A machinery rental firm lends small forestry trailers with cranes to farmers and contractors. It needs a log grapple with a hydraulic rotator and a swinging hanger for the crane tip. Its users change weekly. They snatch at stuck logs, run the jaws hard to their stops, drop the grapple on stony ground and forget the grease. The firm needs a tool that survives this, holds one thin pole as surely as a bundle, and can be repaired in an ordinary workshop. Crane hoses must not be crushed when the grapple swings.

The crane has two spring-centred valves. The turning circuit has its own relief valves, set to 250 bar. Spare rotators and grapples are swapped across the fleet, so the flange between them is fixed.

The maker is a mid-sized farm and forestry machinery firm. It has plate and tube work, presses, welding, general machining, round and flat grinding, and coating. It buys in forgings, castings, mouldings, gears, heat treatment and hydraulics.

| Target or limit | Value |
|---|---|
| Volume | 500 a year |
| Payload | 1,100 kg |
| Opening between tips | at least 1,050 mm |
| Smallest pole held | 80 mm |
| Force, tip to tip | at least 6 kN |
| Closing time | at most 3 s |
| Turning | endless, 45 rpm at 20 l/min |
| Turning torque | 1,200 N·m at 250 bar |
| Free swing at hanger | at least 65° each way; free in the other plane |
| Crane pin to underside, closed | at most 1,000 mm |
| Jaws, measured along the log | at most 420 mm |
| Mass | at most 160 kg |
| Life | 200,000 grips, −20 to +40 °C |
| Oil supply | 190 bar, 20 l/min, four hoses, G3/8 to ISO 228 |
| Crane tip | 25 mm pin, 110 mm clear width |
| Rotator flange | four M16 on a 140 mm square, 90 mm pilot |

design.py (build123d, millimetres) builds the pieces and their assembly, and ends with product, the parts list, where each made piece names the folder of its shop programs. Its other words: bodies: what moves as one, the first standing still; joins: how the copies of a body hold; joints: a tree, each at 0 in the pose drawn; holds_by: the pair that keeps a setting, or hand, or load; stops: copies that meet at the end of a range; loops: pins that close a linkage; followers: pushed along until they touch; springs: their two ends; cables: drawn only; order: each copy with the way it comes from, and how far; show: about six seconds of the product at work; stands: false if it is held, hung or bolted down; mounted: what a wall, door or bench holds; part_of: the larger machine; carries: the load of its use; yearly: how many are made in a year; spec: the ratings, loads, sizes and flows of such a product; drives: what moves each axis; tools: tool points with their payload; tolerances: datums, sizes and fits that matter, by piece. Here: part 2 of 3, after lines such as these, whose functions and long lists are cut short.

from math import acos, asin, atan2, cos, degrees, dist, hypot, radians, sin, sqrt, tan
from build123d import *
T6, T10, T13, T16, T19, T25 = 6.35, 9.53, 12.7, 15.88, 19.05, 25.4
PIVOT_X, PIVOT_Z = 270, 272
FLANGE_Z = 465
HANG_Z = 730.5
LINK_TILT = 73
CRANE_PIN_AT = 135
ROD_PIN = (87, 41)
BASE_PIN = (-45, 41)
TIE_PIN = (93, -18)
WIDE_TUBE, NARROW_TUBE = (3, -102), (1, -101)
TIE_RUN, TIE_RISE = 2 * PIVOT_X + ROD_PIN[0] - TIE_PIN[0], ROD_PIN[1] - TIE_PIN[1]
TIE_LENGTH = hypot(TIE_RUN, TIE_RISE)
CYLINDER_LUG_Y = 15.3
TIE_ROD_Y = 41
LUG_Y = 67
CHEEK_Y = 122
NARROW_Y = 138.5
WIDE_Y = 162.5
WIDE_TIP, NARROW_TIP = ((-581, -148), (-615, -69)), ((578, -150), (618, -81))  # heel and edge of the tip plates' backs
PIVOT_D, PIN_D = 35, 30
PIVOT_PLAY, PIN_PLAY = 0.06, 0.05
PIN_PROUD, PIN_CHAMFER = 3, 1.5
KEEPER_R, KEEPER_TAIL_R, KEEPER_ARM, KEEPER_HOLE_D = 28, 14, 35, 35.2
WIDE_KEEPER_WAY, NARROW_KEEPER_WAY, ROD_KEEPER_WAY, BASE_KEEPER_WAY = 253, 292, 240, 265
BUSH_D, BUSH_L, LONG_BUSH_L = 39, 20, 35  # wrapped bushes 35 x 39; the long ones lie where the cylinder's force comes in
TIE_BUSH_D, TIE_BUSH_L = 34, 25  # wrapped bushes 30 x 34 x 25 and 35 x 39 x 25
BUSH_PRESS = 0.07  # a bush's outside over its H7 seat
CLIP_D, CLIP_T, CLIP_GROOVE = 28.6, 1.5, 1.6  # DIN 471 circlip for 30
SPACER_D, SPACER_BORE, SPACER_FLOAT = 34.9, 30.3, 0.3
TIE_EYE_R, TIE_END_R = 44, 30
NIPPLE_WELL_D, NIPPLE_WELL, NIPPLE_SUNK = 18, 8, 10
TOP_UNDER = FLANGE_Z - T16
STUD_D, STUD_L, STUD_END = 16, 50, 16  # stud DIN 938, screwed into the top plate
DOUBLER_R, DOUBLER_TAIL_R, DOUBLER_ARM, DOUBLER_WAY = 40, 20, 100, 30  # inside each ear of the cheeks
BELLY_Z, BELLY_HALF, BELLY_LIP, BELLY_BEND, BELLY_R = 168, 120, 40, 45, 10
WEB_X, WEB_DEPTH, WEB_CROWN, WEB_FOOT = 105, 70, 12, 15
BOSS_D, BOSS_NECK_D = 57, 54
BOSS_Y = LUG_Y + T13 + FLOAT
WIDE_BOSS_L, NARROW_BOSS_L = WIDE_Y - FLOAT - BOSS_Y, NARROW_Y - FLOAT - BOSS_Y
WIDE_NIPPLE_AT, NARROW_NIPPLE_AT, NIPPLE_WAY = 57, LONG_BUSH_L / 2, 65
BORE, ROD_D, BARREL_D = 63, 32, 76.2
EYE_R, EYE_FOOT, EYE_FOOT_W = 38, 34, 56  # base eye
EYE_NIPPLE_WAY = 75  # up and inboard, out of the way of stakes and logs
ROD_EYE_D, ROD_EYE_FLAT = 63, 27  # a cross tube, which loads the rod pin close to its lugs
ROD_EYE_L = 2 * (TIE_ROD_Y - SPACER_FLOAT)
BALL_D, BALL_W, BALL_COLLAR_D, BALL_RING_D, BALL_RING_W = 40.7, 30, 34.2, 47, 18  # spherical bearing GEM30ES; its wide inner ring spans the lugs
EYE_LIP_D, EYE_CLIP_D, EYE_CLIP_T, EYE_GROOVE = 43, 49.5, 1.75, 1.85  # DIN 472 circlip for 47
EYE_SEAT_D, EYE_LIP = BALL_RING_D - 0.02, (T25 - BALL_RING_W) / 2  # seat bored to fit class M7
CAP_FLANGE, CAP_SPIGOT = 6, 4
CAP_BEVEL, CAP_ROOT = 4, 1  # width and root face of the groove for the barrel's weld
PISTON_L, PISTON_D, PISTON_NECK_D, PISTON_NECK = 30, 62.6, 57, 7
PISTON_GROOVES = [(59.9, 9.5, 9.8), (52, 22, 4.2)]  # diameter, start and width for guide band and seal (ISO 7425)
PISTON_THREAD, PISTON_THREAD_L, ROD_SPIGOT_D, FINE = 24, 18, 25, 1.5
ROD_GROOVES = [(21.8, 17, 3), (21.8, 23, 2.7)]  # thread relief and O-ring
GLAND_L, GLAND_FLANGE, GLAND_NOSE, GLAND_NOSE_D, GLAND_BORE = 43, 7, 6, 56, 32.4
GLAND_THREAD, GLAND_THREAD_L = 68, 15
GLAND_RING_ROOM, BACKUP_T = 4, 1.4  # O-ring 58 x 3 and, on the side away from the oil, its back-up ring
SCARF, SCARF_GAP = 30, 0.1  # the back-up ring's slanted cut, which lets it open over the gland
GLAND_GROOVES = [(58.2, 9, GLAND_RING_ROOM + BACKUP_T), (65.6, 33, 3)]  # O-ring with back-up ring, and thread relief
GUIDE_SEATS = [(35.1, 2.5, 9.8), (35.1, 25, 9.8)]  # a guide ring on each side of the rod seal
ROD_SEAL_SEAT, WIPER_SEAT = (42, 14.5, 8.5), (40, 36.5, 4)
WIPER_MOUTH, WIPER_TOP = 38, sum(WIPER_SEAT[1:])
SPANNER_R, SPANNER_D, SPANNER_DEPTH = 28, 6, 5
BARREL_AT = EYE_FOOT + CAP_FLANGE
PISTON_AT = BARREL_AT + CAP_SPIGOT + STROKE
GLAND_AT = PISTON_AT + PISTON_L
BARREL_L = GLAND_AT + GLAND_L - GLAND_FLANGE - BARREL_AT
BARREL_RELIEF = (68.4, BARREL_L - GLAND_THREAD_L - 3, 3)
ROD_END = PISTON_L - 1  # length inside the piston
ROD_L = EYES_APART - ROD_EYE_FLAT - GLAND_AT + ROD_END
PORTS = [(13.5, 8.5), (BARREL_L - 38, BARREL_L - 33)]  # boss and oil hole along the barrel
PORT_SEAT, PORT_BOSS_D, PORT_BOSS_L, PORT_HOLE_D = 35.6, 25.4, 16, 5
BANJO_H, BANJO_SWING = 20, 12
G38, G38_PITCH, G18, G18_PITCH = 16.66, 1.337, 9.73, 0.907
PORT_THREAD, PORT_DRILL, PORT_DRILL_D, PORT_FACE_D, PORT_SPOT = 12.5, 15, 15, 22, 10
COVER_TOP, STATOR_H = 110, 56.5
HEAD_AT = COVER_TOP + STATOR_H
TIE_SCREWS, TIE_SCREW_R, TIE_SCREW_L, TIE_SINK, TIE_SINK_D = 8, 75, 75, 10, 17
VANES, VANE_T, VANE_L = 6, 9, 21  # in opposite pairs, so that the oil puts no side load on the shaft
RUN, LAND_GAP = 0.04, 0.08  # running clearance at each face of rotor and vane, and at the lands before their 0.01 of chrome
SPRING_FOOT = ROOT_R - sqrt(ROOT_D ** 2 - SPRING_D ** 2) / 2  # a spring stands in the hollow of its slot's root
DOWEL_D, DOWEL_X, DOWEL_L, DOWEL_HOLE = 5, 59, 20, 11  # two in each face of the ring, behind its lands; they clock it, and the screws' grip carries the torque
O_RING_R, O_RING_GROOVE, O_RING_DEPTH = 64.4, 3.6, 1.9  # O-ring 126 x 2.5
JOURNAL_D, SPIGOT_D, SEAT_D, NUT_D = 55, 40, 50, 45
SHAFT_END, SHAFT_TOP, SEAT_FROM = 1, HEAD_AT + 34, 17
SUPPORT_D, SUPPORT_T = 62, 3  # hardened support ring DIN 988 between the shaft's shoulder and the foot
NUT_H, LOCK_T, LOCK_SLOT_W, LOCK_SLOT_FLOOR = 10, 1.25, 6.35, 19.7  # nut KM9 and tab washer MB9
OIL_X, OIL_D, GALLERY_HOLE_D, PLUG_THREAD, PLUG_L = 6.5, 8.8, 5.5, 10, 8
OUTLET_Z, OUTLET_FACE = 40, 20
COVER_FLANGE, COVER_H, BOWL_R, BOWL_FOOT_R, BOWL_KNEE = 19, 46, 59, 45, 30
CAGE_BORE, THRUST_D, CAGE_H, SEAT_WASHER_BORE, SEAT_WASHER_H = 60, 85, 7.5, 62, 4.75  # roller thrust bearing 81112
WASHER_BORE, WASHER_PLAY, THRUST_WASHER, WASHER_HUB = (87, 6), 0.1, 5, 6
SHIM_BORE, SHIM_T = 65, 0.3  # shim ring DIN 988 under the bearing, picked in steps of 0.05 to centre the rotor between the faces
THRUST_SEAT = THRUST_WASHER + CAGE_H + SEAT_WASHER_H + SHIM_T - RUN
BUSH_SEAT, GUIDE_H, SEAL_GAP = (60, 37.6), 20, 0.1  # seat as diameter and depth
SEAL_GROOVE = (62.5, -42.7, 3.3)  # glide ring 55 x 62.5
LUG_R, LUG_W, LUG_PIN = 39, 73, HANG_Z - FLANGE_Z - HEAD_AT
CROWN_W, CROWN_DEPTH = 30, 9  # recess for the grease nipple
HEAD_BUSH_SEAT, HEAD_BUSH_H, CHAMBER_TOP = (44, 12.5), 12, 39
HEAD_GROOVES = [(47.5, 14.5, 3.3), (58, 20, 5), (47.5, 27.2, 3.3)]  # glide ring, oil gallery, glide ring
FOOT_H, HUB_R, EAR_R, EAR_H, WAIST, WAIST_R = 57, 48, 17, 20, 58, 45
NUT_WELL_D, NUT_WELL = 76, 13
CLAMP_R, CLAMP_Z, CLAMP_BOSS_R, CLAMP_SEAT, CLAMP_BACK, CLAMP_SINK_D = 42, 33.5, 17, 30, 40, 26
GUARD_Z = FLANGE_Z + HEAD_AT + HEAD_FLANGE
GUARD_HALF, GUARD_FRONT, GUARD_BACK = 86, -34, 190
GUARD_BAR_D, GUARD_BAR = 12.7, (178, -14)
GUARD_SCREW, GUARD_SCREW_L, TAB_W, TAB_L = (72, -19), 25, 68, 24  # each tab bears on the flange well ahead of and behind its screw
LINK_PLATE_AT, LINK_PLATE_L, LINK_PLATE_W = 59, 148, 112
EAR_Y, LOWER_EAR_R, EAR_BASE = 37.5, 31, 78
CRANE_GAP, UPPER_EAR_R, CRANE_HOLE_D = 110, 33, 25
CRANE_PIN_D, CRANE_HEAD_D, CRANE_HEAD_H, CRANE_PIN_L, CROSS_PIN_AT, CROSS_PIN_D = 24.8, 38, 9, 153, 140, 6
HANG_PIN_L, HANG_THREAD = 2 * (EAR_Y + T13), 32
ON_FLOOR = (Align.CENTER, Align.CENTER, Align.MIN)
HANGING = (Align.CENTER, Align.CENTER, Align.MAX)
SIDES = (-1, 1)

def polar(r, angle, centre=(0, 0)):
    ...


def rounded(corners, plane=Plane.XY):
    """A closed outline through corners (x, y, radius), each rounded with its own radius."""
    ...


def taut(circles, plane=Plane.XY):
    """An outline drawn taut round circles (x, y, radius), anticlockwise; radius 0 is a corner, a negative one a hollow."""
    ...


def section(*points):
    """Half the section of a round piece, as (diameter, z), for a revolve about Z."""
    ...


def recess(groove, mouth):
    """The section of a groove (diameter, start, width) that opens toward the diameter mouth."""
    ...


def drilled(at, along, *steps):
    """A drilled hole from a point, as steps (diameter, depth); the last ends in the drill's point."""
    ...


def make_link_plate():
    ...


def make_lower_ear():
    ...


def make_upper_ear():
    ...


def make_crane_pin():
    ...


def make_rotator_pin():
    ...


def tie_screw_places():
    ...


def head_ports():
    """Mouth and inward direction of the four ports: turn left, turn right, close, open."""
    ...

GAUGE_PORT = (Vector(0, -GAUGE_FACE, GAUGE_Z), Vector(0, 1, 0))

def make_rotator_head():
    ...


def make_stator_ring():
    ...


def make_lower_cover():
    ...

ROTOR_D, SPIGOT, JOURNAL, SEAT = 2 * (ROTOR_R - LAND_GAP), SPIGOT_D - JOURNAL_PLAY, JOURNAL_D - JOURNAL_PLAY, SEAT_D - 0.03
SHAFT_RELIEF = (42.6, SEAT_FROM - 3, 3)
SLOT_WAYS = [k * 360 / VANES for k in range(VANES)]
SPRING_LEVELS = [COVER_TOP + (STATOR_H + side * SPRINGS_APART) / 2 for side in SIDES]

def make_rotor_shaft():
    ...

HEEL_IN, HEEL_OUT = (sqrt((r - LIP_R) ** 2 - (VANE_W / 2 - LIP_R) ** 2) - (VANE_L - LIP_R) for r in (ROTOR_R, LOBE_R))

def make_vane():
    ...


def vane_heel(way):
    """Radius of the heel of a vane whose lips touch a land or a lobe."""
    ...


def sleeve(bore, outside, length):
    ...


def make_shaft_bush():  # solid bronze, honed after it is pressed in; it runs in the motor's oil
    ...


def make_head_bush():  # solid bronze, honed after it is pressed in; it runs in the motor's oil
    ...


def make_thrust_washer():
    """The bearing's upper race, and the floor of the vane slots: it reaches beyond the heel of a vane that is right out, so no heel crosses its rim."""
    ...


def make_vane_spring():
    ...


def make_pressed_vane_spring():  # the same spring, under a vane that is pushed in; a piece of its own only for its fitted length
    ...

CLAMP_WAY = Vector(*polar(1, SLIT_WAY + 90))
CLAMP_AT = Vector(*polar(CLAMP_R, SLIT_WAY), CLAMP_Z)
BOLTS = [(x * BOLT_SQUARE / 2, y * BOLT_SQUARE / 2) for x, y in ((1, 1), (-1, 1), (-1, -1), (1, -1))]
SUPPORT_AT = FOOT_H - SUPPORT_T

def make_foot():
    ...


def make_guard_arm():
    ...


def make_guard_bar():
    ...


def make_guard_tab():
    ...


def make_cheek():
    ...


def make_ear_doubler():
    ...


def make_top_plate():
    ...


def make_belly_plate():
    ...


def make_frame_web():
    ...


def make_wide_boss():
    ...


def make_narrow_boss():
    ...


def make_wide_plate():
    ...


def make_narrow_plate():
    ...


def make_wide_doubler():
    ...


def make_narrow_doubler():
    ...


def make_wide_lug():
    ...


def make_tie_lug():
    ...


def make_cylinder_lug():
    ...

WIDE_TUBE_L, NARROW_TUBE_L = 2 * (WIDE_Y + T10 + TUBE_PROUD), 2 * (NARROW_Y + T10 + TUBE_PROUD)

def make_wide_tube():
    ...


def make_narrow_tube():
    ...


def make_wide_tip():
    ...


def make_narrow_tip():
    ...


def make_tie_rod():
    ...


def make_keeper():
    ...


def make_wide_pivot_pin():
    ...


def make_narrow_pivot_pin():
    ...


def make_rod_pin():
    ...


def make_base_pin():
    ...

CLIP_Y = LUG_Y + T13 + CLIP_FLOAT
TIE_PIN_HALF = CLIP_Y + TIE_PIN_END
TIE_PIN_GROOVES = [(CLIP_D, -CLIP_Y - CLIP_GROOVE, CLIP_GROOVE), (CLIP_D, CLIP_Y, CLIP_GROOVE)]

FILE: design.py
def make_tie_pin():
    with BuildPart() as pin:
        Cylinder((PIN_D - PIN_PLAY) / 2, 2 * TIE_PIN_HALF)
        chamfer(pin.edges().filter_by(GeomType.CIRCLE), PIN_CHAMFER)
        for groove in TIE_PIN_GROOVES:
            revolve(recess(groove, PIN_D), Axis.Z, mode=Mode.SUBTRACT)
    return pin.part


SPACER_L = 2 * (TIE_ROD_Y - SPACER_FLOAT)


def make_tie_spacer():
    return sleeve(SPACER_BORE, SPACER_D, SPACER_L)


# ---------------------------------------------------------------- cylinder

EYE_GROOVE_AT = EYE_LIP + BALL_RING_W
EYE_NIPPLE, EYE_NIPPLE_OUT = (*polar(EYE_R, EYE_NIPPLE_WAY), T25 / 2), Vector(*polar(1, EYE_NIPPLE_WAY))


def eye_outline():
    return taut([(0, 0, EYE_R), (EYE_FOOT, -EYE_FOOT_W / 2, 0), (EYE_FOOT, EYE_FOOT_W / 2, 0)])


def make_base_eye():
    with BuildPart() as eye:
        extrude(eye_outline(), T25, dir=(0, 0, 1))
        revolve(section((0, 0), (EYE_LIP_D, 0), (EYE_LIP_D, EYE_LIP), (EYE_SEAT_D, EYE_LIP), (EYE_SEAT_D, T25), (0, T25)), Axis.Z, mode=Mode.SUBTRACT)
        revolve(recess((EYE_CLIP_D, EYE_GROOVE_AT, EYE_GROOVE), EYE_LIP_D), Axis.Z, mode=Mode.SUBTRACT)
        add(drilled(EYE_NIPPLE, -EYE_NIPPLE_OUT, (8, EYE_R)), mode=Mode.SUBTRACT)  # M8 for the grease nipple
    return eye.part


def make_rod_eye():
    with BuildPart() as eye:
        add(eased_ring(BUSH_D, ROD_EYE_D, ROD_EYE_L, 1))
        with Locations((ROD_EYE_FLAT, 0, 0)):  # a flat for the rod's weld
            Box(ROD_EYE_D, ROD_EYE_D, ROD_EYE_L, align=(Align.MIN, Align.CENTER, Align.MIN), mode=Mode.SUBTRACT)
        add(drilled((-ROD_EYE_D / 2, 0, ROD_EYE_L / 2), (1, 0, 0), (8, ROD_EYE_D / 2)), mode=Mode.SUBTRACT)  # M8 for the grease nipple
    return eye.part


BASE_CAP = [(BARREL_D - 4, 0), (BARREL_D - 0.6, 1.7), (BARREL_D - 0.6, CAP_FLANGE - CAP_BEVEL), (BORE + 2 * CAP_ROOT, CAP_FLANGE), (BORE - 0.1, CAP_FLANGE),
            (BORE - 0.1, CAP_FLANGE + CAP_SPIGOT - 1), (BORE - 2.1, CAP_FLANGE + CAP_SPIGOT)]


def make_base_cap():
    with BuildPart() as cap:  # bevelled for a weld through the barrel's whole wall, which its spigot backs
        revolve(section((0, 0), *BASE_CAP, (0, CAP_FLANGE + CAP_SPIGOT)), Axis.Z)
    return cap.part


def make_barrel():
    d, relief, width = BARREL_RELIEF
    with BuildPart() as barrel:
        revolve(section((BORE, 0), (BARREL_D, 0), (BARREL_D, BARREL_L), (GLAND_THREAD, BARREL_L), (GLAND_THREAD, relief + width), (d, relief + width),
                        (d, relief), (BORE + 1.4, relief), (BORE, relief - 2)), Axis.Z)
        for _, hole in PORTS:
            add(drilled((BARREL_D / 2, 0, hole), (-1, 0, 0), (PORT_HOLE_D, 12)), mode=Mode.SUBTRACT)
    return barrel.part


def make_port_boss():
    with BuildPart() as boss:  # G3/8 to ISO 228, with a saddle for the barrel
        add(sleeve(G38, PORT_BOSS_D, PORT_BOSS_L))
        with Locations(Plane.YZ.shift_origin((0, 0, -PORT_SEAT))):
            Hole(BARREL_D / 2, PORT_BOSS_D)
    return boss.part


def rod_profile(stock=0):
    d = ROD_D + 2 * stock
    spigot = ROD_GROOVES[0][1] + ROD_GROOVES[0][2]
    return [(PISTON_THREAD - 2.4, 0), (PISTON_THREAD, 1.2), (PISTON_THREAD, spigot), (ROD_SPIGOT_D - 0.04, spigot + 0.5), (ROD_SPIGOT_D - 0.04, ROD_END),
            (ROD_D - 1, ROD_END), (d, ROD_END + 1.5 + 3 * stock), (d, ROD_L - 5 - stock), (ROD_D - 10, ROD_L)]


def make_piston_rod():
    with BuildPart() as rod:  # its outer end is bevelled for the weld to the eye
        revolve(section((0, 0), *rod_profile(), (0, ROD_L)), Axis.Z)
        for groove in ROD_GROOVES:
            revolve(recess(groove, ROD_D), Axis.Z, mode=Mode.SUBTRACT)
    return rod.part


PISTON = [(PISTON_NECK_D - 2, 0), (PISTON_NECK_D, 1), (PISTON_NECK_D, PISTON_NECK), (PISTON_D - 1, PISTON_NECK), (PISTON_D, PISTON_NECK + 0.5),
          (PISTON_D, PISTON_L - 0.5), (PISTON_D - 1, PISTON_L)]
LOCK_SCREW_Z, PISTON_SPANNER_R = 14, 18


def make_piston():
    with BuildPart() as piston:
        revolve(section((PISTON_THREAD, 0), *PISTON, (ROD_SPIGOT_D + 1, PISTON_L), (ROD_SPIGOT_D, PISTON_L - 1), (ROD_SPIGOT_D, PISTON_THREAD_L),
                        (PISTON_THREAD, PISTON_THREAD_L)), Axis.Z)
        for groove in PISTON_GROOVES:
            revolve(recess(groove, BORE), Axis.Z, mode=Mode.SUBTRACT)
        with Locations(Plane.YZ.shift_origin((0, 0, LOCK_SCREW_Z))):  # M6 lock screw, under the guide band
            Cylinder(3, BORE, align=ON_FLOOR, mode=Mode.SUBTRACT)
        for side in SIDES:
            add(drilled((0, side * PISTON_SPANNER_R, 0), (0, 0, 1), (SPANNER_D, SPANNER_DEPTH)), mode=Mode.SUBTRACT)
    return piston.part


GLAND_SHOULDER = GLAND_L - GLAND_FLANGE
GLAND = [(GLAND_NOSE_D - 1, 0), (GLAND_NOSE_D, 0.5), (GLAND_NOSE_D, GLAND_NOSE), (BORE - 1, GLAND_NOSE), (BORE - 0.08, GLAND_NOSE + 1),
         (BORE - 0.08, GLAND_SHOULDER - GLAND_THREAD_L), (GLAND_THREAD - 2.4, GLAND_SHOULDER - GLAND_THREAD_L), (GLAND_THREAD, GLAND_SHOULDER - GLAND_THREAD_L + 1.2),
         (GLAND_THREAD, GLAND_SHOULDER), (BARREL_D - 0.6, GLAND_SHOULDER), (BARREL_D - 0.6, GLAND_L - 1), (BARREL_D - 2.6, GLAND_L)]

def make_gland():
    with BuildPart() as gland:
        revolve(section((GLAND_BORE, 0), *GLAND, (WIPER_MOUTH, GLAND_L), (WIPER_MOUTH, WIPER_TOP), (GLAND_BORE, WIPER_TOP)), Axis.Z)
        for groove in GLAND_GROOVES:
            revolve(recess(groove, GLAND_THREAD + 1), Axis.Z, mode=Mode.SUBTRACT)
        for groove in (*GUIDE_SEATS, ROD_SEAL_SEAT, WIPER_SEAT):
            revolve(recess(groove, ROD_D), Axis.Z, mode=Mode.SUBTRACT)
        for side in SIDES:
            add(drilled((side * SPANNER_R, 0, GLAND_L), (0, 0, -1), (SPANNER_D, SPANNER_DEPTH)), mode=Mode.SUBTRACT)
    return gland.part


# ---------------------------------------------------------------- bought parts

def hexagon(across, z, height):
    """A hexagon with its corners turned off."""
    with BuildPart() as nut:
        with BuildSketch(Plane.XY.offset(z)):
            RegularPolygon(across / 2, 6, major_radius=False)
        extrude(amount=height)
        cut = 0.062 * across
        revolve(section((0, z), (across, z), (1.16 * across, z + cut), (1.16 * across, z + height - cut), (across, z + height), (0, z + height)), Axis.Z, mode=Mode.INTERSECT)
    return nut.part


def socket(across, top, depth):
    with BuildPart() as key:
        with BuildSketch(Plane.XY.offset(top)):
            RegularPolygon(across / 2, 6, major_radius=False)
        extrude(amount=-depth)
    return key.part


def shank(d, length):
    return section((0, 0), (d, 0), (d, 0.6 - length), (d - 1.2, -length), (0, -length))


def hex_bolt(d, length, across, height):
    with BuildPart() as bolt:
        add(hexagon(across, 0, height))
        revolve(shank(d, length), Axis.Z)
    return bolt.part


def cap_screw(d, length, head, key):
    with BuildPart() as screw:
        revolve(section((0, 0), (head, 0), (head, 0.9 * d), (head - 0.18 * d, d), (0, d)), Axis.Z)
        revolve(shank(d, length), Axis.Z)
        add(socket(key, d, 0.55 * d), mode=Mode.SUBTRACT)
    return screw.part


def grub(d, length, key):
    with BuildPart() as screw:
        revolve(shank(d, length), Axis.Z)
        add(socket(key, 0, 0.5 * length), mode=Mode.SUBTRACT)
    return screw.part


def make_flange_nut():
    with BuildPart() as nut:
        add(hexagon(24, 0, 14.8))
        with Locations((0, 0, 14.8)):
            Cone(11.3, 9.6, 4.8, align=ON_FLOOR)
        Hole(8)
    return nut.part


def make_shaft_nut():
    with BuildPart() as nut:
        add(sleeve(NUT_D, 65, NUT_H))
        with PolarLocations(32.5, 4, 45):
            Box(5, 6, NUT_H, align=ON_FLOOR, mode=Mode.SUBTRACT)
    return nut.part


def make_tab_washer():
    with BuildPart() as washer:
        add(sleeve(NUT_D + 0.2, 56, LOCK_T))
        with Locations((0, 22, 0)):
            Box(6, 4, LOCK_T, align=ON_FLOOR)
        with Locations(Rot(0, 0, 45)):
            add(extrude(rounded([(27, 0, 0), (30.1, 0, 0), (30.1, -4, 0), (31.35, -4, 0), (31.35, LOCK_T, 1), (27, LOCK_T, 0)], Plane.XZ), 2.8, both=True, mode=Mode.PRIVATE))
    return washer.part


def make_flange_bolt():
    with BuildPart() as stud:
        with Locations((0, 0, -STUD_END)):
            add(dowel(STUD_D, STUD_END + STUD_L))
    return stud.part


def dowel(d, length):
    with BuildPart() as pin:
        Cylinder(d / 2, length, align=ON_FLOOR)
        chamfer(pin.edges().filter_by(GeomType.CIRCLE), 0.1 * d)
    return pin.part


def eased_ring(bore, outside, length, ease=0.5):
    with BuildPart() as ring:
        add(sleeve(bore, outside, length))
        chamfer(ring.edges().filter_by(GeomType.CIRCLE), ease)
    return ring.part


def greased_bush(bore, seat, length):
    with BuildPart() as bush:
        add(eased_ring(bore, seat + BUSH_PRESS, length))
        with Locations(Plane.YZ.shift_origin((0, 0, length / 2))):
            Cylinder(2, seat, align=ON_FLOOR, mode=Mode.SUBTRACT)
    return bush.part


def o_ring(bore, cord):
    with BuildPart() as ring:
        Torus((bore + cord) / 2, cord / 2)
    return ring.part


def make_backup_ring():
    with BuildPart() as ring:
        add(sleeve(GLAND_GROOVES[0][0], BORE, BACKUP_T))
        with Locations(Pos(0, 0, BACKUP_T / 2) * Rot(SCARF, 0, 0)):
            Box(BORE, 4 * BACKUP_T, SCARF_GAP, align=(Align.MIN, Align.CENTER, Align.CENTER), mode=Mode.SUBTRACT)
    return ring.part


def lip_seal(bore, outside, height):
    """A U-section with its open side up."""
    wall = (outside - bore) / 3
    with BuildPart() as seal:
        revolve(section((bore, 0), (outside, 0), (outside + 0.5, height), (outside - wall, height), (outside - wall, height / 2), (bore + wall, height / 2),
                        (bore + wall, height), (bore - 0.7, height)), Axis.Z)
    return seal.part


def make_v_ring():
    gap = COVER_TOP - COVER_H - FOOT_H
    with BuildPart() as ring:
        revolve(section((JOURNAL - 1.2, 0), (65, 0), (65, 3.5), (59, 4.2), (66, gap - 0.4), (65, gap + 0.3), (JOURNAL - 1.2, 5.5)), Axis.Z)
    return ring.part


def circlip(bore, outside, thickness):
    with BuildPart() as clip:
        add(sleeve(bore, outside, thickness))
        Box(outside, 5, thickness, align=(Align.MIN, Align.CENTER, Align.MIN), mode=Mode.SUBTRACT)
    return clip.part


def make_bearing_ball():
    with BuildPart() as ball:
        Sphere(BALL_D / 2 - 0.03)
        Cylinder(BALL_COLLAR_D / 2, BALL_W)
        Hole(PIN_D / 2)
    return ball.part


def make_bearing_ring():
    with BuildPart() as ring:
        Cylinder(BALL_RING_D / 2, BALL_RING_W)
        chamfer(ring.edges().filter_by(GeomType.CIRCLE), 0.6)
        Sphere(BALL_D / 2, mode=Mode.SUBTRACT)
    return ring.part


def make_nipple():
    with BuildPart() as nipple:
        revolve(shank(8, 5.5), Axis.Z)
        add(hexagon(9, 0, 3))
        revolve(section((0, 3), (6, 3), (4.8, 5.5), (6.5, 7.5), (6.5, 8.5), (4.4, 10), (0, 10)), Axis.Z)
    return nipple.part


def adapter(reach):
    """G3/8 at both ends, with its hexagon this far out from the port's face."""
    with BuildPart() as fitting:
        revolve(shank(G38, 10), Axis.Z)
        Cylinder(10.75, reach, align=ON_FLOOR)
        add(hexagon(22, reach, 7))
        with Locations((0, 0, reach + 7)):
            Cylinder(G38 / 2, 11, align=ON_FLOOR)
        Hole(4.5)
    return fitting.part


def make_gauge_plug():
    with BuildPart() as plug:
        revolve(shank(G38, 10), Axis.Z)
        revolve(section((0, 0), (21.5, 0), (21.5, 4), (19.5, 5), (0, 5)), Axis.Z)
        add(socket(8, 5, 7), mode=Mode.SUBTRACT)
    return plug.part


FERRULE_D, FERRULE_L, SWIVEL_L, ADAPTER_REACH = 19, 42, 18, 35


def make_hose_end():
    with BuildPart() as end:
        add(hexagon(22, 0, SWIVEL_L - 3))
        revolve(section((0, 10), (14, 10), (14, SWIVEL_L), (FERRULE_D, SWIVEL_L + 1), (FERRULE_D, SWIVEL_L + FERRULE_L), (0, SWIVEL_L + FERRULE_L)), Axis.Z)
        Cylinder(G38 / 2, 10, align=ON_FLOOR, mode=Mode.SUBTRACT)
        Hole(3.5)
    return end.part


def make_banjo():
    with BuildPart() as banjo:
        revolve(section((0, 0), (23, 0), (27, 4), (27, BANJO_H - 4), (23, BANJO_H), (0, BANJO_H)), Axis.Z)
        with Locations(Plane.YZ.shift_origin((0, 0, BANJO_H / 2))):
            Cylinder(6, 22, align=ON_FLOOR)
        with Locations(Plane.YZ.shift_origin((0, 0, BANJO_H / 2)).offset(22)):
            Cylinder(FERRULE_D / 2, FERRULE_L, align=ON_FLOOR)
        with Locations(Plane.YZ.shift_origin((0, 0, BANJO_H / 2))):
            Cylinder(3.5, 22 + FERRULE_L, align=ON_FLOOR, mode=Mode.SUBTRACT)
        Hole(8.45)
        revolve(recess((21, 5, BANJO_H - 10), 10), Axis.Z, mode=Mode.SUBTRACT)
    return banjo.part


def make_banjo_bolt():
    with BuildPart() as bolt:
        add(hex_bolt(G38, BANJO_H + 11, 22, 7))
        with Locations((0, 0, -4)):
            Cylinder(5, BANJO_H + 11, align=HANGING, mode=Mode.SUBTRACT)
        with Locations(Plane.YZ.shift_origin((0, 0, -BANJO_H / 2))):
            Hole(3)
    return bolt.part


# ---------------------------------------------------------------- places

def upright(centre, y0, y1):
    """Stands a plate up between two faces along the log, with its origin at (x, z)."""
    return Pos(centre[0], max(y0, y1), centre[1]) * Rot(90, 0, 0)


def pair(centre, inner, thickness):
    """The front and the rear place of a plate."""
    return [upright(centre, side * inner, side * (inner + thickness)) for side in SIDES]


def outward(centre, y, side, way=0):
    """A place on a pin's axis with z pointing away from the middle and x at an angle in the front view."""
    x, z = polar(1, way)
    return Plane((centre[0], side * y, centre[1]), x_dir=(x, 0, z), z_dir=(0, side, 0)).location


def facing(at, way):
    return Plane(at, z_dir=way).location


def on(pivot, point):
    return pivot[0] + point[0], pivot[1] + point[1]


def tip_place(pivot, tip, side):
    (x0, z0), (x1, z1) = (on(pivot, p) for p in tip)
    return Plane((x0, 0, z0), x_dir=(0, -side, 0), z_dir=(side * (z0 - z1), 0, side * (x1 - x0))).location


WIDE, NARROW = (PIVOT_X, PIVOT_Z), (-PIVOT_X, PIVOT_Z)
ROD_EYE, BASE_EYE, TIE_EYE = on(WIDE, ROD_PIN), on(NARROW, BASE_PIN), on(NARROW, TIE_PIN)
TIE_SLOPE = degrees(atan2(TIE_RISE, TIE_RUN))
LINK = Pos(0, 0, HANG_Z) * Rot(0, LINK_TILT, 0)
CRANE = LINK * Pos(-CRANE_GAP / 2 - T13, 0, CRANE_PIN_AT) * Rot(0, -90, 0)
FOOT, COVER, HEAD = Pos(0, 0, FLANGE_Z), Pos(0, 0, FLANGE_Z + COVER_TOP), Pos(0, 0, FLANGE_Z + HEAD_AT)
RAM = Plane((BASE_EYE[0], 0, BASE_EYE[1]), x_dir=(0, 0, 1), z_dir=(1, 0, 0)).location
TIE_RODS = [place * Rot(0, 0, TIE_SLOPE) for place in pair(TIE_EYE, TIE_ROD_Y, T25)]
BASE_EYE_PLACE, ROD_EYE_PLACE = outward(BASE_EYE, -T25 / 2, -1), outward(ROD_EYE, -ROD_EYE_L / 2, -1, 180)
BOSSES = [outward(pivot, BOSS_Y, side, NIPPLE_WAY) for pivot in (WIDE, NARROW) for side in SIDES]
EAR_DOUBLERS = [outward(pivot, CHEEK_Y - T10, side, way) for pivot, way in ((WIDE, 180 - DOUBLER_WAY), (NARROW, DOUBLER_WAY)) for side in SIDES]
GUARD_TABS = [Pos(-GUARD_SCREW[0], GUARD_SCREW[1], GUARD_Z + T10) * Rot(0, 180, 0), Pos(*GUARD_SCREW, GUARD_Z)]
BOSS_SIZES = [(WIDE_BOSS_L, WIDE_NIPPLE_AT, BOSS_NECK_D)] * 2 + [(NARROW_BOSS_L, NARROW_NIPPLE_AT, BOSS_D)] * 2
KEEPERS = [*[outward(WIDE, WIDE_Y + T10, side, WIDE_KEEPER_WAY) for side in SIDES], *[outward(NARROW, NARROW_Y + T10, side, NARROW_KEEPER_WAY) for side in SIDES],
           outward(ROD_EYE, LUG_Y + T13, -1, ROD_KEEPER_WAY), outward(BASE_EYE, CYLINDER_LUG_Y + T19, -1, BASE_KEEPER_WAY)]
PORT_BOSSES = [Pos(BASE_EYE[0] + BARREL_AT + boss, 0, BASE_EYE[1] + PORT_SEAT) for boss, _ in PORTS]
BANJOS = [boss * Pos(0, 0, PORT_BOSS_L) * Rot(0, 0, way) for boss, way in zip(PORT_BOSSES, (-BANJO_SWING, 180 - BANJO_SWING))]
OUTLETS = [FOOT * facing((side * OUTLET_FACE, 0, OUTLET_Z), (side, 0, 0)) for side in SIDES]
HOSE_ENDS = [outlet * Pos(0, 0, ADAPTER_REACH + 8) for outlet in OUTLETS]
SPRINGS = [(k, FOOT * facing((*polar(SPRING_FOOT, way), z), (*polar(1, way), 0))) for k, way in enumerate(SLOT_WAYS) for z in SPRING_LEVELS]
EXTENDED = [k for k, way in enumerate(SLOT_WAYS) if vane_heel(way) == HEEL_OUT]
GLAND_PLACE, PISTON_PLACE = RAM * Pos(0, 0, GLAND_AT), RAM * Pos(0, 0, PISTON_AT)
ROD_PLACE = RAM * Pos(0, 0, GLAND_AT - ROD_END)

if __name__ == "__main__":
    lower_ear, upper_ear, guard_arm, guard_tab, vane = make_lower_ear(), make_upper_ear(), make_guard_arm(), make_guard_tab(), make_vane()
    vane_spring, pressed_spring = make_vane_spring(), make_pressed_vane_spring()
    cheek, ear_doubler, frame_web, wide_boss, narrow_boss = make_cheek(), make_ear_doubler(), make_frame_web(), make_wide_boss(), make_narrow_boss()
    wide_plate, wide_doubler, wide_lug = make_wide_plate(), make_wide_doubler(), make_wide_lug()
    narrow_plate, narrow_doubler, tie_lug, cylinder_lug = make_narrow_plate(), make_narrow_doubler(), make_tie_lug(), make_cylinder_lug()
    keeper, wide_pin, narrow_pin, tie_rod = make_keeper(), make_wide_pivot_pin(), make_narrow_pivot_pin(), make_tie_rod()
    port_boss, nipple = make_port_boss(), make_nipple()
    bush, long_bush = eased_ring(PIVOT_D, BUSH_D + BUSH_PRESS, BUSH_L), greased_bush(PIVOT_D, BUSH_D, LONG_BUSH_L)
    small_bush, big_bush = greased_bush(PIN_D, TIE_BUSH_D, TIE_BUSH_L), greased_bush(PIVOT_D, BUSH_D, TIE_BUSH_L)
    pin_washer, pin_bolt = sleeve(17, 50, 3), hex_bolt(16, 30, 24, 10)
    keeper_washer, keeper_bolt = sleeve(8.4, 16, 1.6), hex_bolt(8, 16, 13, 5.3)
    flange_bolt, flange_washer, flange_nut = make_flange_bolt(), sleeve(17, 30, 3), make_flange_nut()
    tie_screw, guard_screw, stator_dowel = cap_screw(10, TIE_SCREW_L, 16, 8), cap_screw(10, GUARD_SCREW_L, 16, 8), dowel(DOWEL_D + 0.01, DOWEL_L)
    face_ring, glide_ring, plug = o_ring(126, 2.5), sleeve(SPIGOT - 0.5, 47.9, 3.2), grub(G18, PLUG_L, 5)
    port_adapter, outlet_adapter, hose_end = adapter(PORT_SPOT), adapter(ADAPTER_REACH), make_hose_end()
    pin_clip, banjo, banjo_bolt = circlip(CLIP_D, 36.5, CLIP_T), make_banjo(), make_banjo_bolt()
    guide_ring = circlip(ROD_D + 0.06, GUIDE_SEATS[0][0], 9.7)
    assembly = Compound(children=[
        CRANE * make_crane_pin(),  # Crane pin-1
        CRANE * Pos(0, 20, -CROSS_PIN_AT) * Rot(90, 0, 0) * dowel(CROSS_PIN_D, 40),  # Cross pin-1
        LINK * Pos(0, 0, LINK_PLATE_AT) * make_link_plate(),  # Link plate-1
        *[LINK * place * lower_ear for place in pair((0, 0), EAR_Y, T13)],  # Lower ear
        *[LINK * Plane((side * CRANE_GAP / 2, 0, CRANE_PIN_AT), x_dir=(0, -side, 0), z_dir=(side, 0, 0)).location * upper_ear for side in SIDES],  # Upper ear
        LINK * upright((0, 0), 0, HANG_PIN_L / 2) * make_rotator_pin(),  # Rotator pin-1
        *[LINK * outward((0, 0), HANG_PIN_L / 2, side) * pin_washer for side in SIDES],  # Pin washer
        *[LINK * outward((0, 0), HANG_PIN_L / 2 + 3, side) * pin_bolt for side in SIDES],  # Pin bolt
        HEAD * make_rotator_head(),  # Rotator head-1
        *[outward((0, HANG_Z), LUG_W / 2 - BUSH_L, side) * bush for side in SIDES],  # Pivot bush
        Pos(0, 0, HANG_Z + LUG_R - CROWN_DEPTH) * nipple,  # Grease nipple
        *[HEAD * facing(mouth, -way) * port_adapter for mouth, way in head_ports()],  # Port adapter
        HEAD * facing(GAUGE_PORT[0], -GAUGE_PORT[1]) * make_gauge_plug(),  # Gauge plug-1
        HEAD * Pos(0, 0, HEAD_BUSH_SEAT[1] - HEAD_BUSH_H) * make_head_bush(),  # Head bush-1
        *[HEAD * Pos(0, 0, z + 0.05) * glide_ring for _, z, _ in HEAD_GROOVES[::2]],  # Glide ring
        HEAD * Pos(0, 0, O_RING_DEPTH / 2) * face_ring,  # Face O-ring
        COVER * Pos(0, 0, -O_RING_DEPTH / 2) * face_ring,  # Face O-ring
        *[Plane.YZ.location * Pos(0, GUARD_Z, side * (GUARD_HALF + T10 / 2) - T10 / 2) * guard_arm for side in SIDES],  # Guard arm
        Plane.YZ.location * Pos(GUARD_BAR[0], GUARD_Z + GUARD_BAR[1]) * make_guard_bar(),  # Guard bar-1
        *[place * guard_tab for place in GUARD_TABS],  # Guard tab
        *[Pos(side * GUARD_SCREW[0], GUARD_SCREW[1], GUARD_Z + T10) * guard_screw for side in SIDES],  # Guard screw
        COVER * make_stator_ring(),  # Stator ring-1
        *[face * Pos(side * DOWEL_X, 0, -DOWEL_L / 2) * stator_dowel for face in (COVER, HEAD) for side in SIDES],  # Stator dowel
        COVER * make_lower_cover(),  # Lower cover-1
        *[COVER * facing((x, y, TIE_SINK - COVER_FLANGE), (0, 0, -1)) * tie_screw for x, y in tie_screw_places()],  # Tie screw
        COVER * Pos(0, 0, -BUSH_SEAT[1]) * make_shaft_bush(),  # Shaft bush-1
        COVER * Pos(0, 0, SEAL_GROOVE[1] + 0.05) * sleeve(JOURNAL - 0.5, SEAL_GROOVE[0] + 0.4, 3.2),  # Shaft seal-1
        COVER * Pos(0, 0, -THRUST_SEAT) * sleeve(SHIM_BORE, THRUST_D - 0.2, SHIM_T),  # Bearing shim-1
        COVER * Pos(0, 0, SHIM_T - THRUST_SEAT) * eased_ring(SEAT_WASHER_BORE, THRUST_D, SEAT_WASHER_H),  # Thrust bearing seat-1
        COVER * Pos(0, 0, SHIM_T + SEAT_WASHER_H - THRUST_SEAT) * eased_ring(CAGE_BORE, THRUST_D - 0.4, CAGE_H),  # Thrust bearing race-1
        COVER * Pos(0, 0, RUN - THRUST_WASHER) * make_thrust_washer(),  # Thrust washer-1
        FOOT * make_rotor_shaft(),  # Rotor shaft-1
        *[FOOT * facing((side * OIL_X, 0, SHAFT_END), (0, 0, -1)) * plug for side in SIDES],  # Oil plug
        FOOT * Pos(OIL_X, 0, SHAFT_TOP) * plug,  # Oil plug
        *[COVER * Rot(0, 0, way) * Pos(vane_heel(way), 0, STATOR_H / 2) * vane for way in SLOT_WAYS],  # Vane
        *[place * vane_spring for k, place in SPRINGS if k in EXTENDED],  # Vane spring
        *[place * pressed_spring for k, place in SPRINGS if k not in EXTENDED],  # Pressed vane spring
        FOOT * Pos(0, 0, FOOT_H) * make_v_ring(),  # V-ring-1
        FOOT * Pos(0, 0, SUPPORT_AT) * sleeve(SEAT_D + 0.1, SUPPORT_D, SUPPORT_T),  # Support ring-1
        FOOT * make_foot(),  # Foot-1
        FOOT * Pos(0, 0, NUT_WELL - LOCK_T) * make_tab_washer(),  # Tab washer-1
        FOOT * Pos(0, 0, NUT_WELL - LOCK_T - NUT_H) * make_shaft_nut(),  # Shaft nut-1
        FOOT * facing(CLAMP_AT + CLAMP_WAY * CLAMP_SEAT, CLAMP_WAY) * cap_screw(16, 55, 24, 14),  # Clamp screw-1
        *[place * outlet_adapter for place in OUTLETS],  # Outlet adapter
        *[place * hose_end for place in HOSE_ENDS],  # Hose end
        *[FOOT * Pos(x, y) * flange_bolt for x, y in BOLTS],  # Flange bolt
        *[FOOT * Pos(x, y, EAR_H) * flange_washer for x, y in BOLTS],  # Flange washer
        *[FOOT * Pos(x, y, EAR_H + 3) * flange_nut for x, y in BOLTS],  # Flange nut
        Pos(0, 0, TOP_UNDER) * make_top_plate(),  # Top plate-1
        *[place * cheek for place in pair((0, PIVOT_Z), CHEEK_Y, T6)],  # Cheek
        *[place * ear_doubler for place in EAR_DOUBLERS],  # Ear doubler
        Pos(0, 0, BELLY_Z) * make_belly_plate(),  # Belly plate-1
        *[Plane.YZ.location * Pos(0, TOP_UNDER, side * WEB_X - T6 / 2) * frame_web for side in SIDES],  # Frame web
        *[place * wide_boss for place in BOSSES[:2]],  # Wide boss
        *[place * narrow_boss for place in BOSSES[2:]],  # Narrow boss
        *[place * long_bush for place in BOSSES],  # Long bush
        *[place * Pos(0, 0, length - BUSH_L) * bush for place, (length, _, _) in zip(BOSSES, BOSS_SIZES)],  # Pivot bush
        *[place * facing((d / 2, 0, z), (1, 0, 0)) * nipple for place, (_, z, d) in zip(BOSSES, BOSS_SIZES)],  # Grease nipple
        upright(on(WIDE, WIDE_TUBE), 0, WIDE_TUBE_L / 2) * make_wide_tube(),  # Wide tube-1
        *[place * wide_plate for place in pair(WIDE, WIDE_Y, T10)],  # Wide plate
        *[place * wide_doubler for place in pair(WIDE, WIDE_Y + T10, T6)],  # Wide doubler
        *[place * wide_lug for place in pair(WIDE, LUG_Y, T13)],  # Wide lug
        tip_place(WIDE, WIDE_TIP, -1) * make_wide_tip(),  # Wide tip-1
        upright(on(NARROW, NARROW_TUBE), 0, NARROW_TUBE_L / 2) * make_narrow_tube(),  # Narrow tube-1
        *[place * narrow_plate for place in pair(NARROW, NARROW_Y, T10)],  # Narrow plate
        *[place * narrow_doubler for place in pair(NARROW, NARROW_Y - T6, T6)],  # Narrow doubler
        *[place * tie_lug for place in pair(NARROW, LUG_Y, T13)],  # Tie lug
        *[place * cylinder_lug for place in pair(NARROW, CYLINDER_LUG_Y, T19)],  # Cylinder lug
        tip_place(NARROW, NARROW_TIP, 1) * make_narrow_tip(),  # Narrow tip-1
        *[place * wide_pin for place in KEEPERS[:2]],  # Wide pivot pin
        *[place * narrow_pin for place in KEEPERS[2:4]],  # Narrow pivot pin
        KEEPERS[4] * make_rod_pin(),  # Rod pin-1
        KEEPERS[5] * make_base_pin(),  # Base pin-1
        *[place * keeper for place in KEEPERS],  # Keeper
        *[place * Pos(KEEPER_ARM, 0, T6) * keeper_washer for place in KEEPERS],  # Keeper washer
        *[place * Pos(KEEPER_ARM, 0, T6 + 1.6) * keeper_bolt for place in KEEPERS],  # Keeper bolt
        upright(TIE_EYE, 0, 0) * make_tie_pin(),  # Tie pin-1
        *[outward(TIE_EYE, CLIP_Y + 0.05, side) * pin_clip for side in SIDES],  # Pin circlip
        upright(TIE_EYE, 0, SPACER_L / 2) * make_tie_spacer(),  # Tie spacer-1
        *[place * tie_rod for place in TIE_RODS],  # Tie rod
        *[place * Pos(0, 0, (T25 - TIE_BUSH_L) / 2) * Rot(0, 0, 180) * small_bush for place in TIE_RODS],  # Small tie bush
        *[place * Pos(TIE_LENGTH, 0, (T25 - TIE_BUSH_L) / 2) * Rot(0, 0, 90) * big_bush for place in TIE_RODS],  # Big tie bush
        *[place * facing((-TIE_END_R, 0, T25 / 2), (-1, 0, 0)) * nipple for place in TIE_RODS],  # Grease nipple
        *[place * facing((TIE_LENGTH, TIE_EYE_R - NIPPLE_SUNK, T25 / 2), (0, 1, 0)) * nipple for place in TIE_RODS],  # Grease nipple
        BASE_EYE_PLACE * make_base_eye(),  # Base eye-1
        BASE_EYE_PLACE * facing(EYE_NIPPLE, EYE_NIPPLE_OUT) * nipple,  # Grease nipple
        BASE_EYE_PLACE * Pos(0, 0, T25 / 2) * make_bearing_ring(),  # Bearing ring-1
        BASE_EYE_PLACE * Pos(0, 0, T25 / 2) * make_bearing_ball(),  # Bearing ball-1
        BASE_EYE_PLACE * Pos(0, 0, EYE_GROOVE_AT + 0.05) * circlip(41, EYE_CLIP_D, EYE_CLIP_T),  # Eye circlip-1
        ROD_EYE_PLACE * make_rod_eye(),  # Rod eye-1
        ROD_EYE_PLACE * facing((-ROD_EYE_D / 2, 0, ROD_EYE_L / 2), (-1, 0, 0)) * nipple,  # Grease nipple
        *[ROD_EYE_PLACE * Pos(0, 0, z) * long_bush for z in (ROD_EYE_L - LONG_BUSH_L, 0)],  # Long bush
        RAM * Pos(0, 0, EYE_FOOT) * make_base_cap(),  # Base cap-1
        RAM * Pos(0, 0, BARREL_AT) * make_barrel(),  # Barrel-1
        *[place * port_boss for place in PORT_BOSSES],  # Port boss
        *[place * banjo for place in BANJOS],  # Banjo
        *[place * Pos(0, 0, BANJO_H) * banjo_bolt for place in BANJOS],  # Banjo bolt

        GLAND_PLACE * make_gland(),  # Gland-1
        GLAND_PLACE * Pos(0, 0, GLAND_GROOVES[0][1] + GLAND_RING_ROOM / 2) * o_ring(58, 3),  # Gland O-ring-1
        GLAND_PLACE * Pos(0, 0, GLAND_GROOVES[0][1] + GLAND_RING_ROOM) * make_backup_ring(),  # Back-up ring-1
        *[GLAND_PLACE * Pos(0, 0, z + 0.05) * guide_ring for _, z, _ in GUIDE_SEATS],  # Guide ring
        GLAND_PLACE * Pos(0, 0, sum(ROD_SEAL_SEAT[1:])) * Rot(180, 0, 0) * lip_seal(ROD_D, ROD_SEAL_SEAT[0], 8),  # Rod seal-1
        GLAND_PLACE * Pos(0, 0, WIPER_SEAT[1]) * lip_seal(ROD_D, WIPER_SEAT[0], 4),  # Wiper-1
        ROD_PLACE * make_piston_rod(),  # Piston rod-1
        ROD_PLACE * Pos(0, 0, ROD_GROOVES[1][1] + ROD_GROOVES[1][2] / 2) * o_ring(21.5, 2),  # Rod O-ring-1
        PISTON_PLACE * make_piston(),  # Piston-1
        PISTON_PLACE * facing((PISTON_THREAD / 2 + 10, 0, LOCK_SCREW_Z), (1, 0, 0)) * grub(6, 10, 3),  # Lock screw-1
        PISTON_PLACE * Pos(0, 0, PISTON_GROOVES[0][1] + 0.05) * Rot(0, 0, 180) * circlip(PISTON_GROOVES[0][0], BORE - 0.06, 9.7),  # Piston guide ring-1
        PISTON_PLACE * Pos(0, 0, PISTON_GROOVES[1][1] + 0.1) * sleeve(PISTON_GROOVES[1][0] - 1, BORE + 0.6, 4),  # Piston seal-1
    ])


def copies(name, *numbers):
    return [f"{name}-{n}" for n in numbers]


def both(*names):
    return [f"{name}-{n}" for name in names for n in (1, 2)]


def xyz(place, *offset):
    return list((place * Pos(*offset)).position if offset else place.position)


def axis_point(centre):
    return [centre[0], 0, centre[1]]


def thread(male, d, pitch, z0, z1):
    return {"male": male, "d": d, "pitch": pitch, "from": [0, 0, z0], "to": [0, 0, z1]}


def made(material, finish, *names, **more):
    return {name: {"folder": name.lower().replace(" ", "_"), "material": material, "finish": finish, **more} for name in names}


def bought(name, material, finish, *threads, **more):
    return {"bought": name, "material": material, "finish": finish, **({"threads": list(threads)} if threads else {}), **more}


def put(names, way=None, travel=60, **more):
    step = {"put": [names] if isinstance(names, str) else names, **more}
    return {**step, "from": [round(v, 4) for v in way], "travel": travel} if way is not None else step


def each_side(name, travel=60, first=1):
    return [put(f"{name}-{first + k}", (0, side, 0), travel) for k, side in enumerate(SIDES)]


def group(name, *steps):
    return {"group": name, "steps": list(steps)}


def way_of(place, *local):
    return list(Vector(xyz(place, *local)) - place.position)


def band(d, z, size, way=0, **more):
    """The tolerance of a round face about the piece's Z."""
    return {"at": [*polar(d / 2, way), z], "size": size, **more}


def welds(*pairs):
    return [[a, b, "weld"] for a, b in pairs]


PRESSURE, TURN_PRESSURE = 190, 250  # bar: the crane's supply, and the most that the rotator bears
PUSH = PRESSURE / 10 * 3.1416 * BORE ** 2 / 4
UP, DOWN, LEFT, RIGHT, FRONT, BACK = (0, 0, 1), (0, 0, -1), (-1, 0, 0), (1, 0, 0), (0, -1, 0), (0, 1, 0)
S355, WEAR, CRMO, IRON = "structural steel S355", "wear steel 450 HB", "alloy steel 42CrMo4", "ductile iron"
RED, BLACK, ZINC, RUBBER = "#a81e1e paint", "black paint", "zinc steel", "black rubber"
SPRING_COPIES = {}
for k, _ in SPRINGS:
    kind = "Vane spring" if k in EXTENDED else "Pressed vane spring"
    SPRING_COPIES[f"{kind}-{sum(name.startswith(kind) for name in SPRING_COPIES) + 1}"] = k
BOSS_COPIES = both("Wide boss", "Narrow boss")
THRUST_BEARING = "roller thrust bearing 81112, cage and housing washer, 60 x 85"
BASE_BEARING = "spherical plain bearing GEM30ES with wide inner ring, 30 x 47 x 30"
NIPPLE_THREAD = thread(True, 8, 1.25, 0, -5.5)
PORT_END = thread(True, G38, G38_PITCH, 0, -10)
LINK_UP, CRANE_WAY = way_of(LINK, 0, 0, 1), way_of(CRANE, 0, 0, 1)
HOSE_Z = FLANGE_Z + OUTLET_Z
RUN_OUT = 0.01  # between round faces that are finished in one holding
HEIGHT_BAND = 0.01  # each way, between the ring's ground faces

product = {
    "name": "Forestry log grapple with rotator",
    "yearly": 500,
    "part_of": "timber crane",
    "stands": False,
    "mounted": ["Crane pin-1"],
    "pieces": {
        **made(S355, ZINC, "Link plate", "Lower ear", "Upper ear", "Keeper", "Tie spacer"),
        **made(CRMO, ZINC, "Crane pin", "Wide pivot pin", "Narrow pivot pin", "Rod pin", "Base pin", "Tie pin", "Rotator pin"),
        **made(IRON, BLACK, "Rotator head", "Lower cover", "Foot"),
        # No grinder here follows a cam, so the ring is of steel that is sold hard; its track is finished with no quench to warp it, and hard chromed
        **made(WEAR, BLACK, "Stator ring"),
        **made(CRMO, "steel", "Rotor shaft", threads=[thread(True, NUT_D, FINE, SHAFT_END, SHAFT_RELIEF[1])]),
        **made("tool steel O1", "steel", "Vane", "Thrust washer"),
        **made("spring steel", "steel", "Vane spring", "Pressed vane spring"),
        **made(S355, BLACK, "Guard arm", "Guard bar", "Guard tab", "Cheek", "Ear doubler", "Top plate", "Belly plate", "Frame web", "Wide boss", "Narrow boss"),
        **made(S355, BLACK, "Base eye", "Rod eye", "Base cap", "Port boss"),
        # The cylinder lugs need the wear plate's strength in their necks
        **made(WEAR, RED, "Wide plate", "Narrow plate", "Wide doubler", "Narrow doubler", "Wide tip", "Narrow tip", "Cylinder lug"),
        **made(S355, RED, "Wide tube", "Narrow tube", "Wide lug", "Tie lug", "Tie rod"),
        **made(S355, BLACK, "Barrel", threads=[thread(False, GLAND_THREAD, FINE, BARREL_L, BARREL_L - GLAND_THREAD_L)]),
        **made(IRON, BLACK, "Gland", threads=[thread(True, GLAND_THREAD, FINE, GLAND_SHOULDER - GLAND_THREAD_L, GLAND_GROOVES[1][1])]),
        **made("steel C45", "chrome", "Piston rod", threads=[thread(True, PISTON_THREAD, FINE, 0, ROD_GROOVES[0][1])]),
        **made("steel C45", "steel", "Piston", threads=[thread(False, PISTON_THREAD, FINE, 0, PISTON_THREAD_L)]),
        **made("phosphor bronze", "bronze", "Shaft bush", "Head bush"),
        "Cross pin": bought("spring pin ISO 8752 6 x 40", "spring steel", ZINC),
        "Pin washer": bought("large washer ISO 7093 M16", "steel", ZINC),
        "Pin bolt": {"bought": "ISO4017 M16x30", "finish": ZINC},
        "Keeper washer": {"bought": "ISO7089 M8", "finish": ZINC},
        "Keeper bolt": {"bought": "ISO4017 M8x16", "finish": ZINC},
        "Flange bolt": bought(f"stud bolt DIN 938 M{STUD_D} x {STUD_L}, class 10.9", "alloy steel 42CrMo4", ZINC, thread(True, STUD_D, 2, -STUD_END, 0), thread(True, STUD_D, 2, 12, STUD_L)),
        "Flange washer": {"bought": "ISO7089 M16", "finish": ZINC},
        "Flange nut": {"bought": "ISO7040 M16", "finish": ZINC},
        "Tie screw": {"bought": f"ISO4762 M10x{TIE_SCREW_L} class 12.9", "finish": "blackened steel"},
        "Guard screw": {"bought": f"ISO4762 M10x{GUARD_SCREW_L} class 10.9", "finish": ZINC},
        "Clamp screw": {"bought": "ISO4762 M16x55", "finish": "blackened steel"},
        "Lock screw": {"bought": "ISO4026 M6x10"},
        "Stator dowel": bought(f"hardened dowel pin DIN 6325 {DOWEL_D} x {DOWEL_L}", "bearing steel 100Cr6", "steel"),
        "Face O-ring": {"bought": "ORING 126x2.5", "material": "rubber NBR"},
        "Gland O-ring": {"bought": "ORING 58x3", "material": "rubber NBR"},
        "Back-up ring": bought(f"scarf-cut PTFE back-up ring {GLAND_GROOVES[0][0]} x {BORE} x {BACKUP_T}", "PTFE", "white plastic", flexible=True),
        "Rod O-ring": {"bought": "ORING 21.5x2", "material": "rubber NBR"},
        "Pivot bush": bought("wrapped bronze bush 35 x 39 x 20", "phosphor bronze", "bronze"),
        "Long bush": bought("wrapped bronze bush 35 x 39 x 35", "phosphor bronze", "bronze"),
        "Small tie bush": bought("wrapped bronze bush 30 x 34 x 25", "phosphor bronze", "bronze"),
        "Big tie bush": bought("wrapped bronze bush 35 x 39 x 25", "phosphor bronze", "bronze"),
        # 80 kN turning, 300 kN at rest; the thrust washer is its upper race
        "Thrust bearing seat": bought(THRUST_BEARING, "bearing steel 100Cr6", "steel", grams=95),
        "Thrust bearing race": bought(THRUST_BEARING, "bearing steel 100Cr6", "steel", grams=80),
        # Picked so that the thrust washer's top, gauged in the cover, stands 0.015 to 0.065 above the joint face
        "Bearing shim": bought(f"shim ring DIN 988 {SHIM_BORE} x {THRUST_D} x {SHIM_T}, picked at assembly from 0.1 to 0.5", "spring steel", "steel"),
        "Bearing ring": bought(BASE_BEARING, "bearing steel 100Cr6", "steel"),
        "Bearing ball": bought(BASE_BEARING, "bearing steel 100Cr6", "steel"),
        "Eye circlip": bought("circlip DIN 472 47 x 1.75", "spring steel", "blackened steel", flexible=True),
        "Pin circlip": bought("circlip DIN 471 30 x 1.5", "spring steel", "blackened steel", flexible=True),
        "Support ring": bought("hardened support washer DIN 988 S 50 x 62 x 3", "spring steel", "blackened steel"),
        "Tab washer": bought("tab washer MB9", "steel", ZINC),
        "Shaft nut": bought("shaft nut KM9, M45x1.5", "steel", ZINC, thread(False, NUT_D, FINE, 0, NUT_H)),
        "Grease nipple": bought("grease nipple DIN 71412 A M8", "steel", ZINC, NIPPLE_THREAD),
        "Oil plug": bought("socket plug DIN 906 G1/8", "steel", "blackened steel", thread(True, G18, G18_PITCH, 0, -PLUG_L)),
        "Gauge plug": bought("socket plug G3/8 with NBR seal", "steel", "blackened steel", PORT_END),
        "Port adapter": bought("hydraulic adapter G3/8 x G3/8 with NBR seal", "steel", ZINC, PORT_END),
        "Outlet adapter": bought("long hydraulic adapter G3/8 x G3/8 with NBR seal", "steel", ZINC, PORT_END, thread(True, G38, G38_PITCH, ADAPTER_REACH + 18, ADAPTER_REACH + 7)),
        "Hose end": bought("crimped hose fitting DN8 with swivel nut G3/8", "steel", ZINC, thread(False, G38, G38_PITCH, 0, 10)),
        "Banjo": bought("crimped banjo hose fitting DN8 for G3/8, with bonded seals", "steel", ZINC),
        "Banjo bolt": bought("banjo bolt G3/8", "steel", ZINC, thread(True, G38, G38_PITCH, -BANJO_H, -BANJO_H - 11)),
        "Glide ring": bought("rotary glide ring seal 40 x 47.5 x 3.2, PTFE on NBR", "rubber NBR", RUBBER),
        "Shaft seal": bought("rotary glide ring seal 55 x 62.5 x 3.2, PTFE on NBR, 300 bar", "rubber NBR", RUBBER),
        "V-ring": bought("V-ring lip seal VA-55", "rubber NBR", RUBBER),
        "Rod seal": bought("rod lip seal 32 x 42 x 8", "TPU", RUBBER),
        "Wiper": bought("wiper lip seal 32 x 40 x 4", "TPU", RUBBER),
        "Piston seal": bought("piston glide ring seal 63 x 52 x 4.2, PTFE on NBR", "rubber NBR", RUBBER),
        "Piston guide ring": bought("split guide band 59.9 x 63 x 9.7", "acetal (POM)", "black plastic", flexible=True),
        "Guide ring": bought("split guide band 32 x 35.1 x 9.7", "acetal (POM)", "black plastic", flexible=True),
    },
    "bodies": {
        "crane pin": ["Crane pin-1", "Cross pin-1"],
        "link": ["Link plate-1", "Rotator pin-1", *both("Lower ear", "Upper ear", "Pin washer", "Pin bolt")],
        "rotator body": ["Rotator head-1", "Stator ring-1", "Lower cover-1", "Guard bar-1", "Gauge plug-1", "Head bush-1", "Grease nipple-1", "Shaft bush-1",
                         "Shaft seal-1", "Bearing shim-1", "Thrust bearing seat-1", *copies("Tie screw", *range(1, TIE_SCREWS + 1)), *copies("Port adapter", 1, 2, 3, 4),
                         *copies("Stator dowel", 1, 2, 3, 4), *both("Pivot bush", "Glide ring", "Face O-ring", "Guard arm", "Guard tab", "Guard screw")],
        "frame": ["Rotor shaft-1", "Thrust bearing race-1", "Thrust washer-1", "V-ring-1", "Support ring-1", "Foot-1", "Tab washer-1", "Shaft nut-1", "Clamp screw-1",
                  "Top plate-1", "Belly plate-1", *SPRING_COPIES, *copies("Oil plug", 1, 2, 3), *copies("Pivot bush", 3, 4, 5, 6), *copies("Grease nipple", 2, 3, 4, 5),
                  *[copy for name in ("Flange bolt", "Flange washer", "Flange nut", "Ear doubler", "Long bush") for copy in copies(name, 1, 2, 3, 4)],
                  *both("Outlet adapter", "Hose end", "Cheek", "Frame web", "Wide boss", "Narrow boss")],
        **{f"vane {k}": [f"Vane-{k}"] for k in range(1, VANES + 1)},
        "wide jaw": ["Wide tube-1", "Wide tip-1", "Rod pin-1", *both("Wide plate", "Wide doubler", "Wide lug", "Wide pivot pin"),
                     *[copy for name in ("Keeper", "Keeper washer", "Keeper bolt") for copy in copies(name, 1, 2, 5)]],
        "narrow jaw": ["Narrow tube-1", "Narrow tip-1", "Base pin-1", "Tie pin-1", "Tie spacer-1", "Bearing ball-1",
                       *both("Narrow plate", "Narrow doubler", "Tie lug", "Cylinder lug", "Narrow pivot pin", "Pin circlip"),
                       *[copy for name in ("Keeper", "Keeper washer", "Keeper bolt") for copy in copies(name, 3, 4, 6)]],
        "front tie rod": ["Tie rod-1", "Small tie bush-1", "Big tie bush-1", *copies("Grease nipple", 6, 8)],
        "rear tie rod": ["Tie rod-2", "Small tie bush-2", "Big tie bush-2", *copies("Grease nipple", 7, 9)],
        "barrel": ["Barrel-1", "Base cap-1", "Base eye-1", "Bearing ring-1", "Eye circlip-1", "Grease nipple-10", "Gland-1", "Gland O-ring-1", "Back-up ring-1",
                   "Rod seal-1", "Wiper-1", *both("Guide ring", "Port boss", "Banjo", "Banjo bolt")],
        "rod": ["Piston rod-1", "Rod eye-1", *copies("Long bush", 5, 6), "Grease nipple-11", "Piston-1", "Piston seal-1", "Piston guide ring-1", "Rod O-ring-1", "Lock screw-1"],
    },
    # All welds are MAG fillets, but for the bevel welds of base cap and rod; the lugs have a throat of 6 on both sides, along their whole seat on the tube.
    # Gland, studs, lock screw, keeper bolts, pin bolts and guard screws go in with thread locker, which is not listed as a join
    "joins": [
        *welds(*[("Link plate-1", ear) for ear in both("Lower ear", "Upper ear")], *[(f"Guard arm-{n}", other) for n in (1, 2) for other in (f"Guard tab-{n}", "Guard bar-1")]),
        *welds(*[(cheek, plate) for cheek in both("Cheek") for plate in ("Top plate-1", "Belly plate-1", *both("Frame web"))], *[("Top plate-1", web) for web in both("Frame web")]),
        *welds(*[(f"Cheek-{n}", f"{boss} boss-{n}") for n in (1, 2) for boss in ("Wide", "Narrow")]),
        *welds(*[(f"Ear doubler-{k + 1}", other) for k, boss in enumerate(BOSS_COPIES) for other in (boss, f"Cheek-{k % 2 + 1}")]),
        *welds(*[(f"{jaw} plate-{n}", other) for jaw in ("Wide", "Narrow") for n in (1, 2) for other in (f"{jaw} tube-1", f"{jaw} tip-1", f"{jaw} doubler-{n}")]),
        *welds(*[("Wide tube-1", lug) for lug in both("Wide lug")], *[("Narrow tube-1", lug) for lug in both("Tie lug", "Cylinder lug")]),
        *welds(*zip(copies("Keeper", *range(1, 7)), [*both("Wide pivot pin", "Narrow pivot pin"), "Rod pin-1", "Base pin-1"])),
        *welds(("Barrel-1", "Base cap-1"), ("Base cap-1", "Base eye-1"), ("Piston rod-1", "Rod eye-1"), *[("Barrel-1", boss) for boss in both("Port boss")]),
        *[[f"Pivot bush-{n}", seat, "press"] for n, seat in enumerate(["Rotator head-1"] * 2 + BOSS_COPIES, 1)],
        *[[f"Long bush-{n}", seat, "press"] for n, seat in enumerate(BOSS_COPIES + ["Rod eye-1"] * 2, 1)],
        *[[f"{size} tie bush-{n}", f"Tie rod-{n}", "press"] for size in ("Small", "Big") for n in (1, 2)],
        ["Bearing ring-1", "Base eye-1", "press"],
        ["Shaft bush-1", "Lower cover-1", "press"],
        ["Head bush-1", "Rotator head-1", "press"],
        *[["Stator ring-1", seat, "press"] for seat in ("Lower cover-1", "Rotator head-1")],
        *[[f"Stator dowel-{n}", seat, "press"] for n, seat in enumerate(["Lower cover-1"] * 2 + ["Rotator head-1"] * 2, 1)],
        ["Cross pin-1", "Crane pin-1", "press"],
        ["Foot-1", "Rotor shaft-1", "clamp"],
    ],
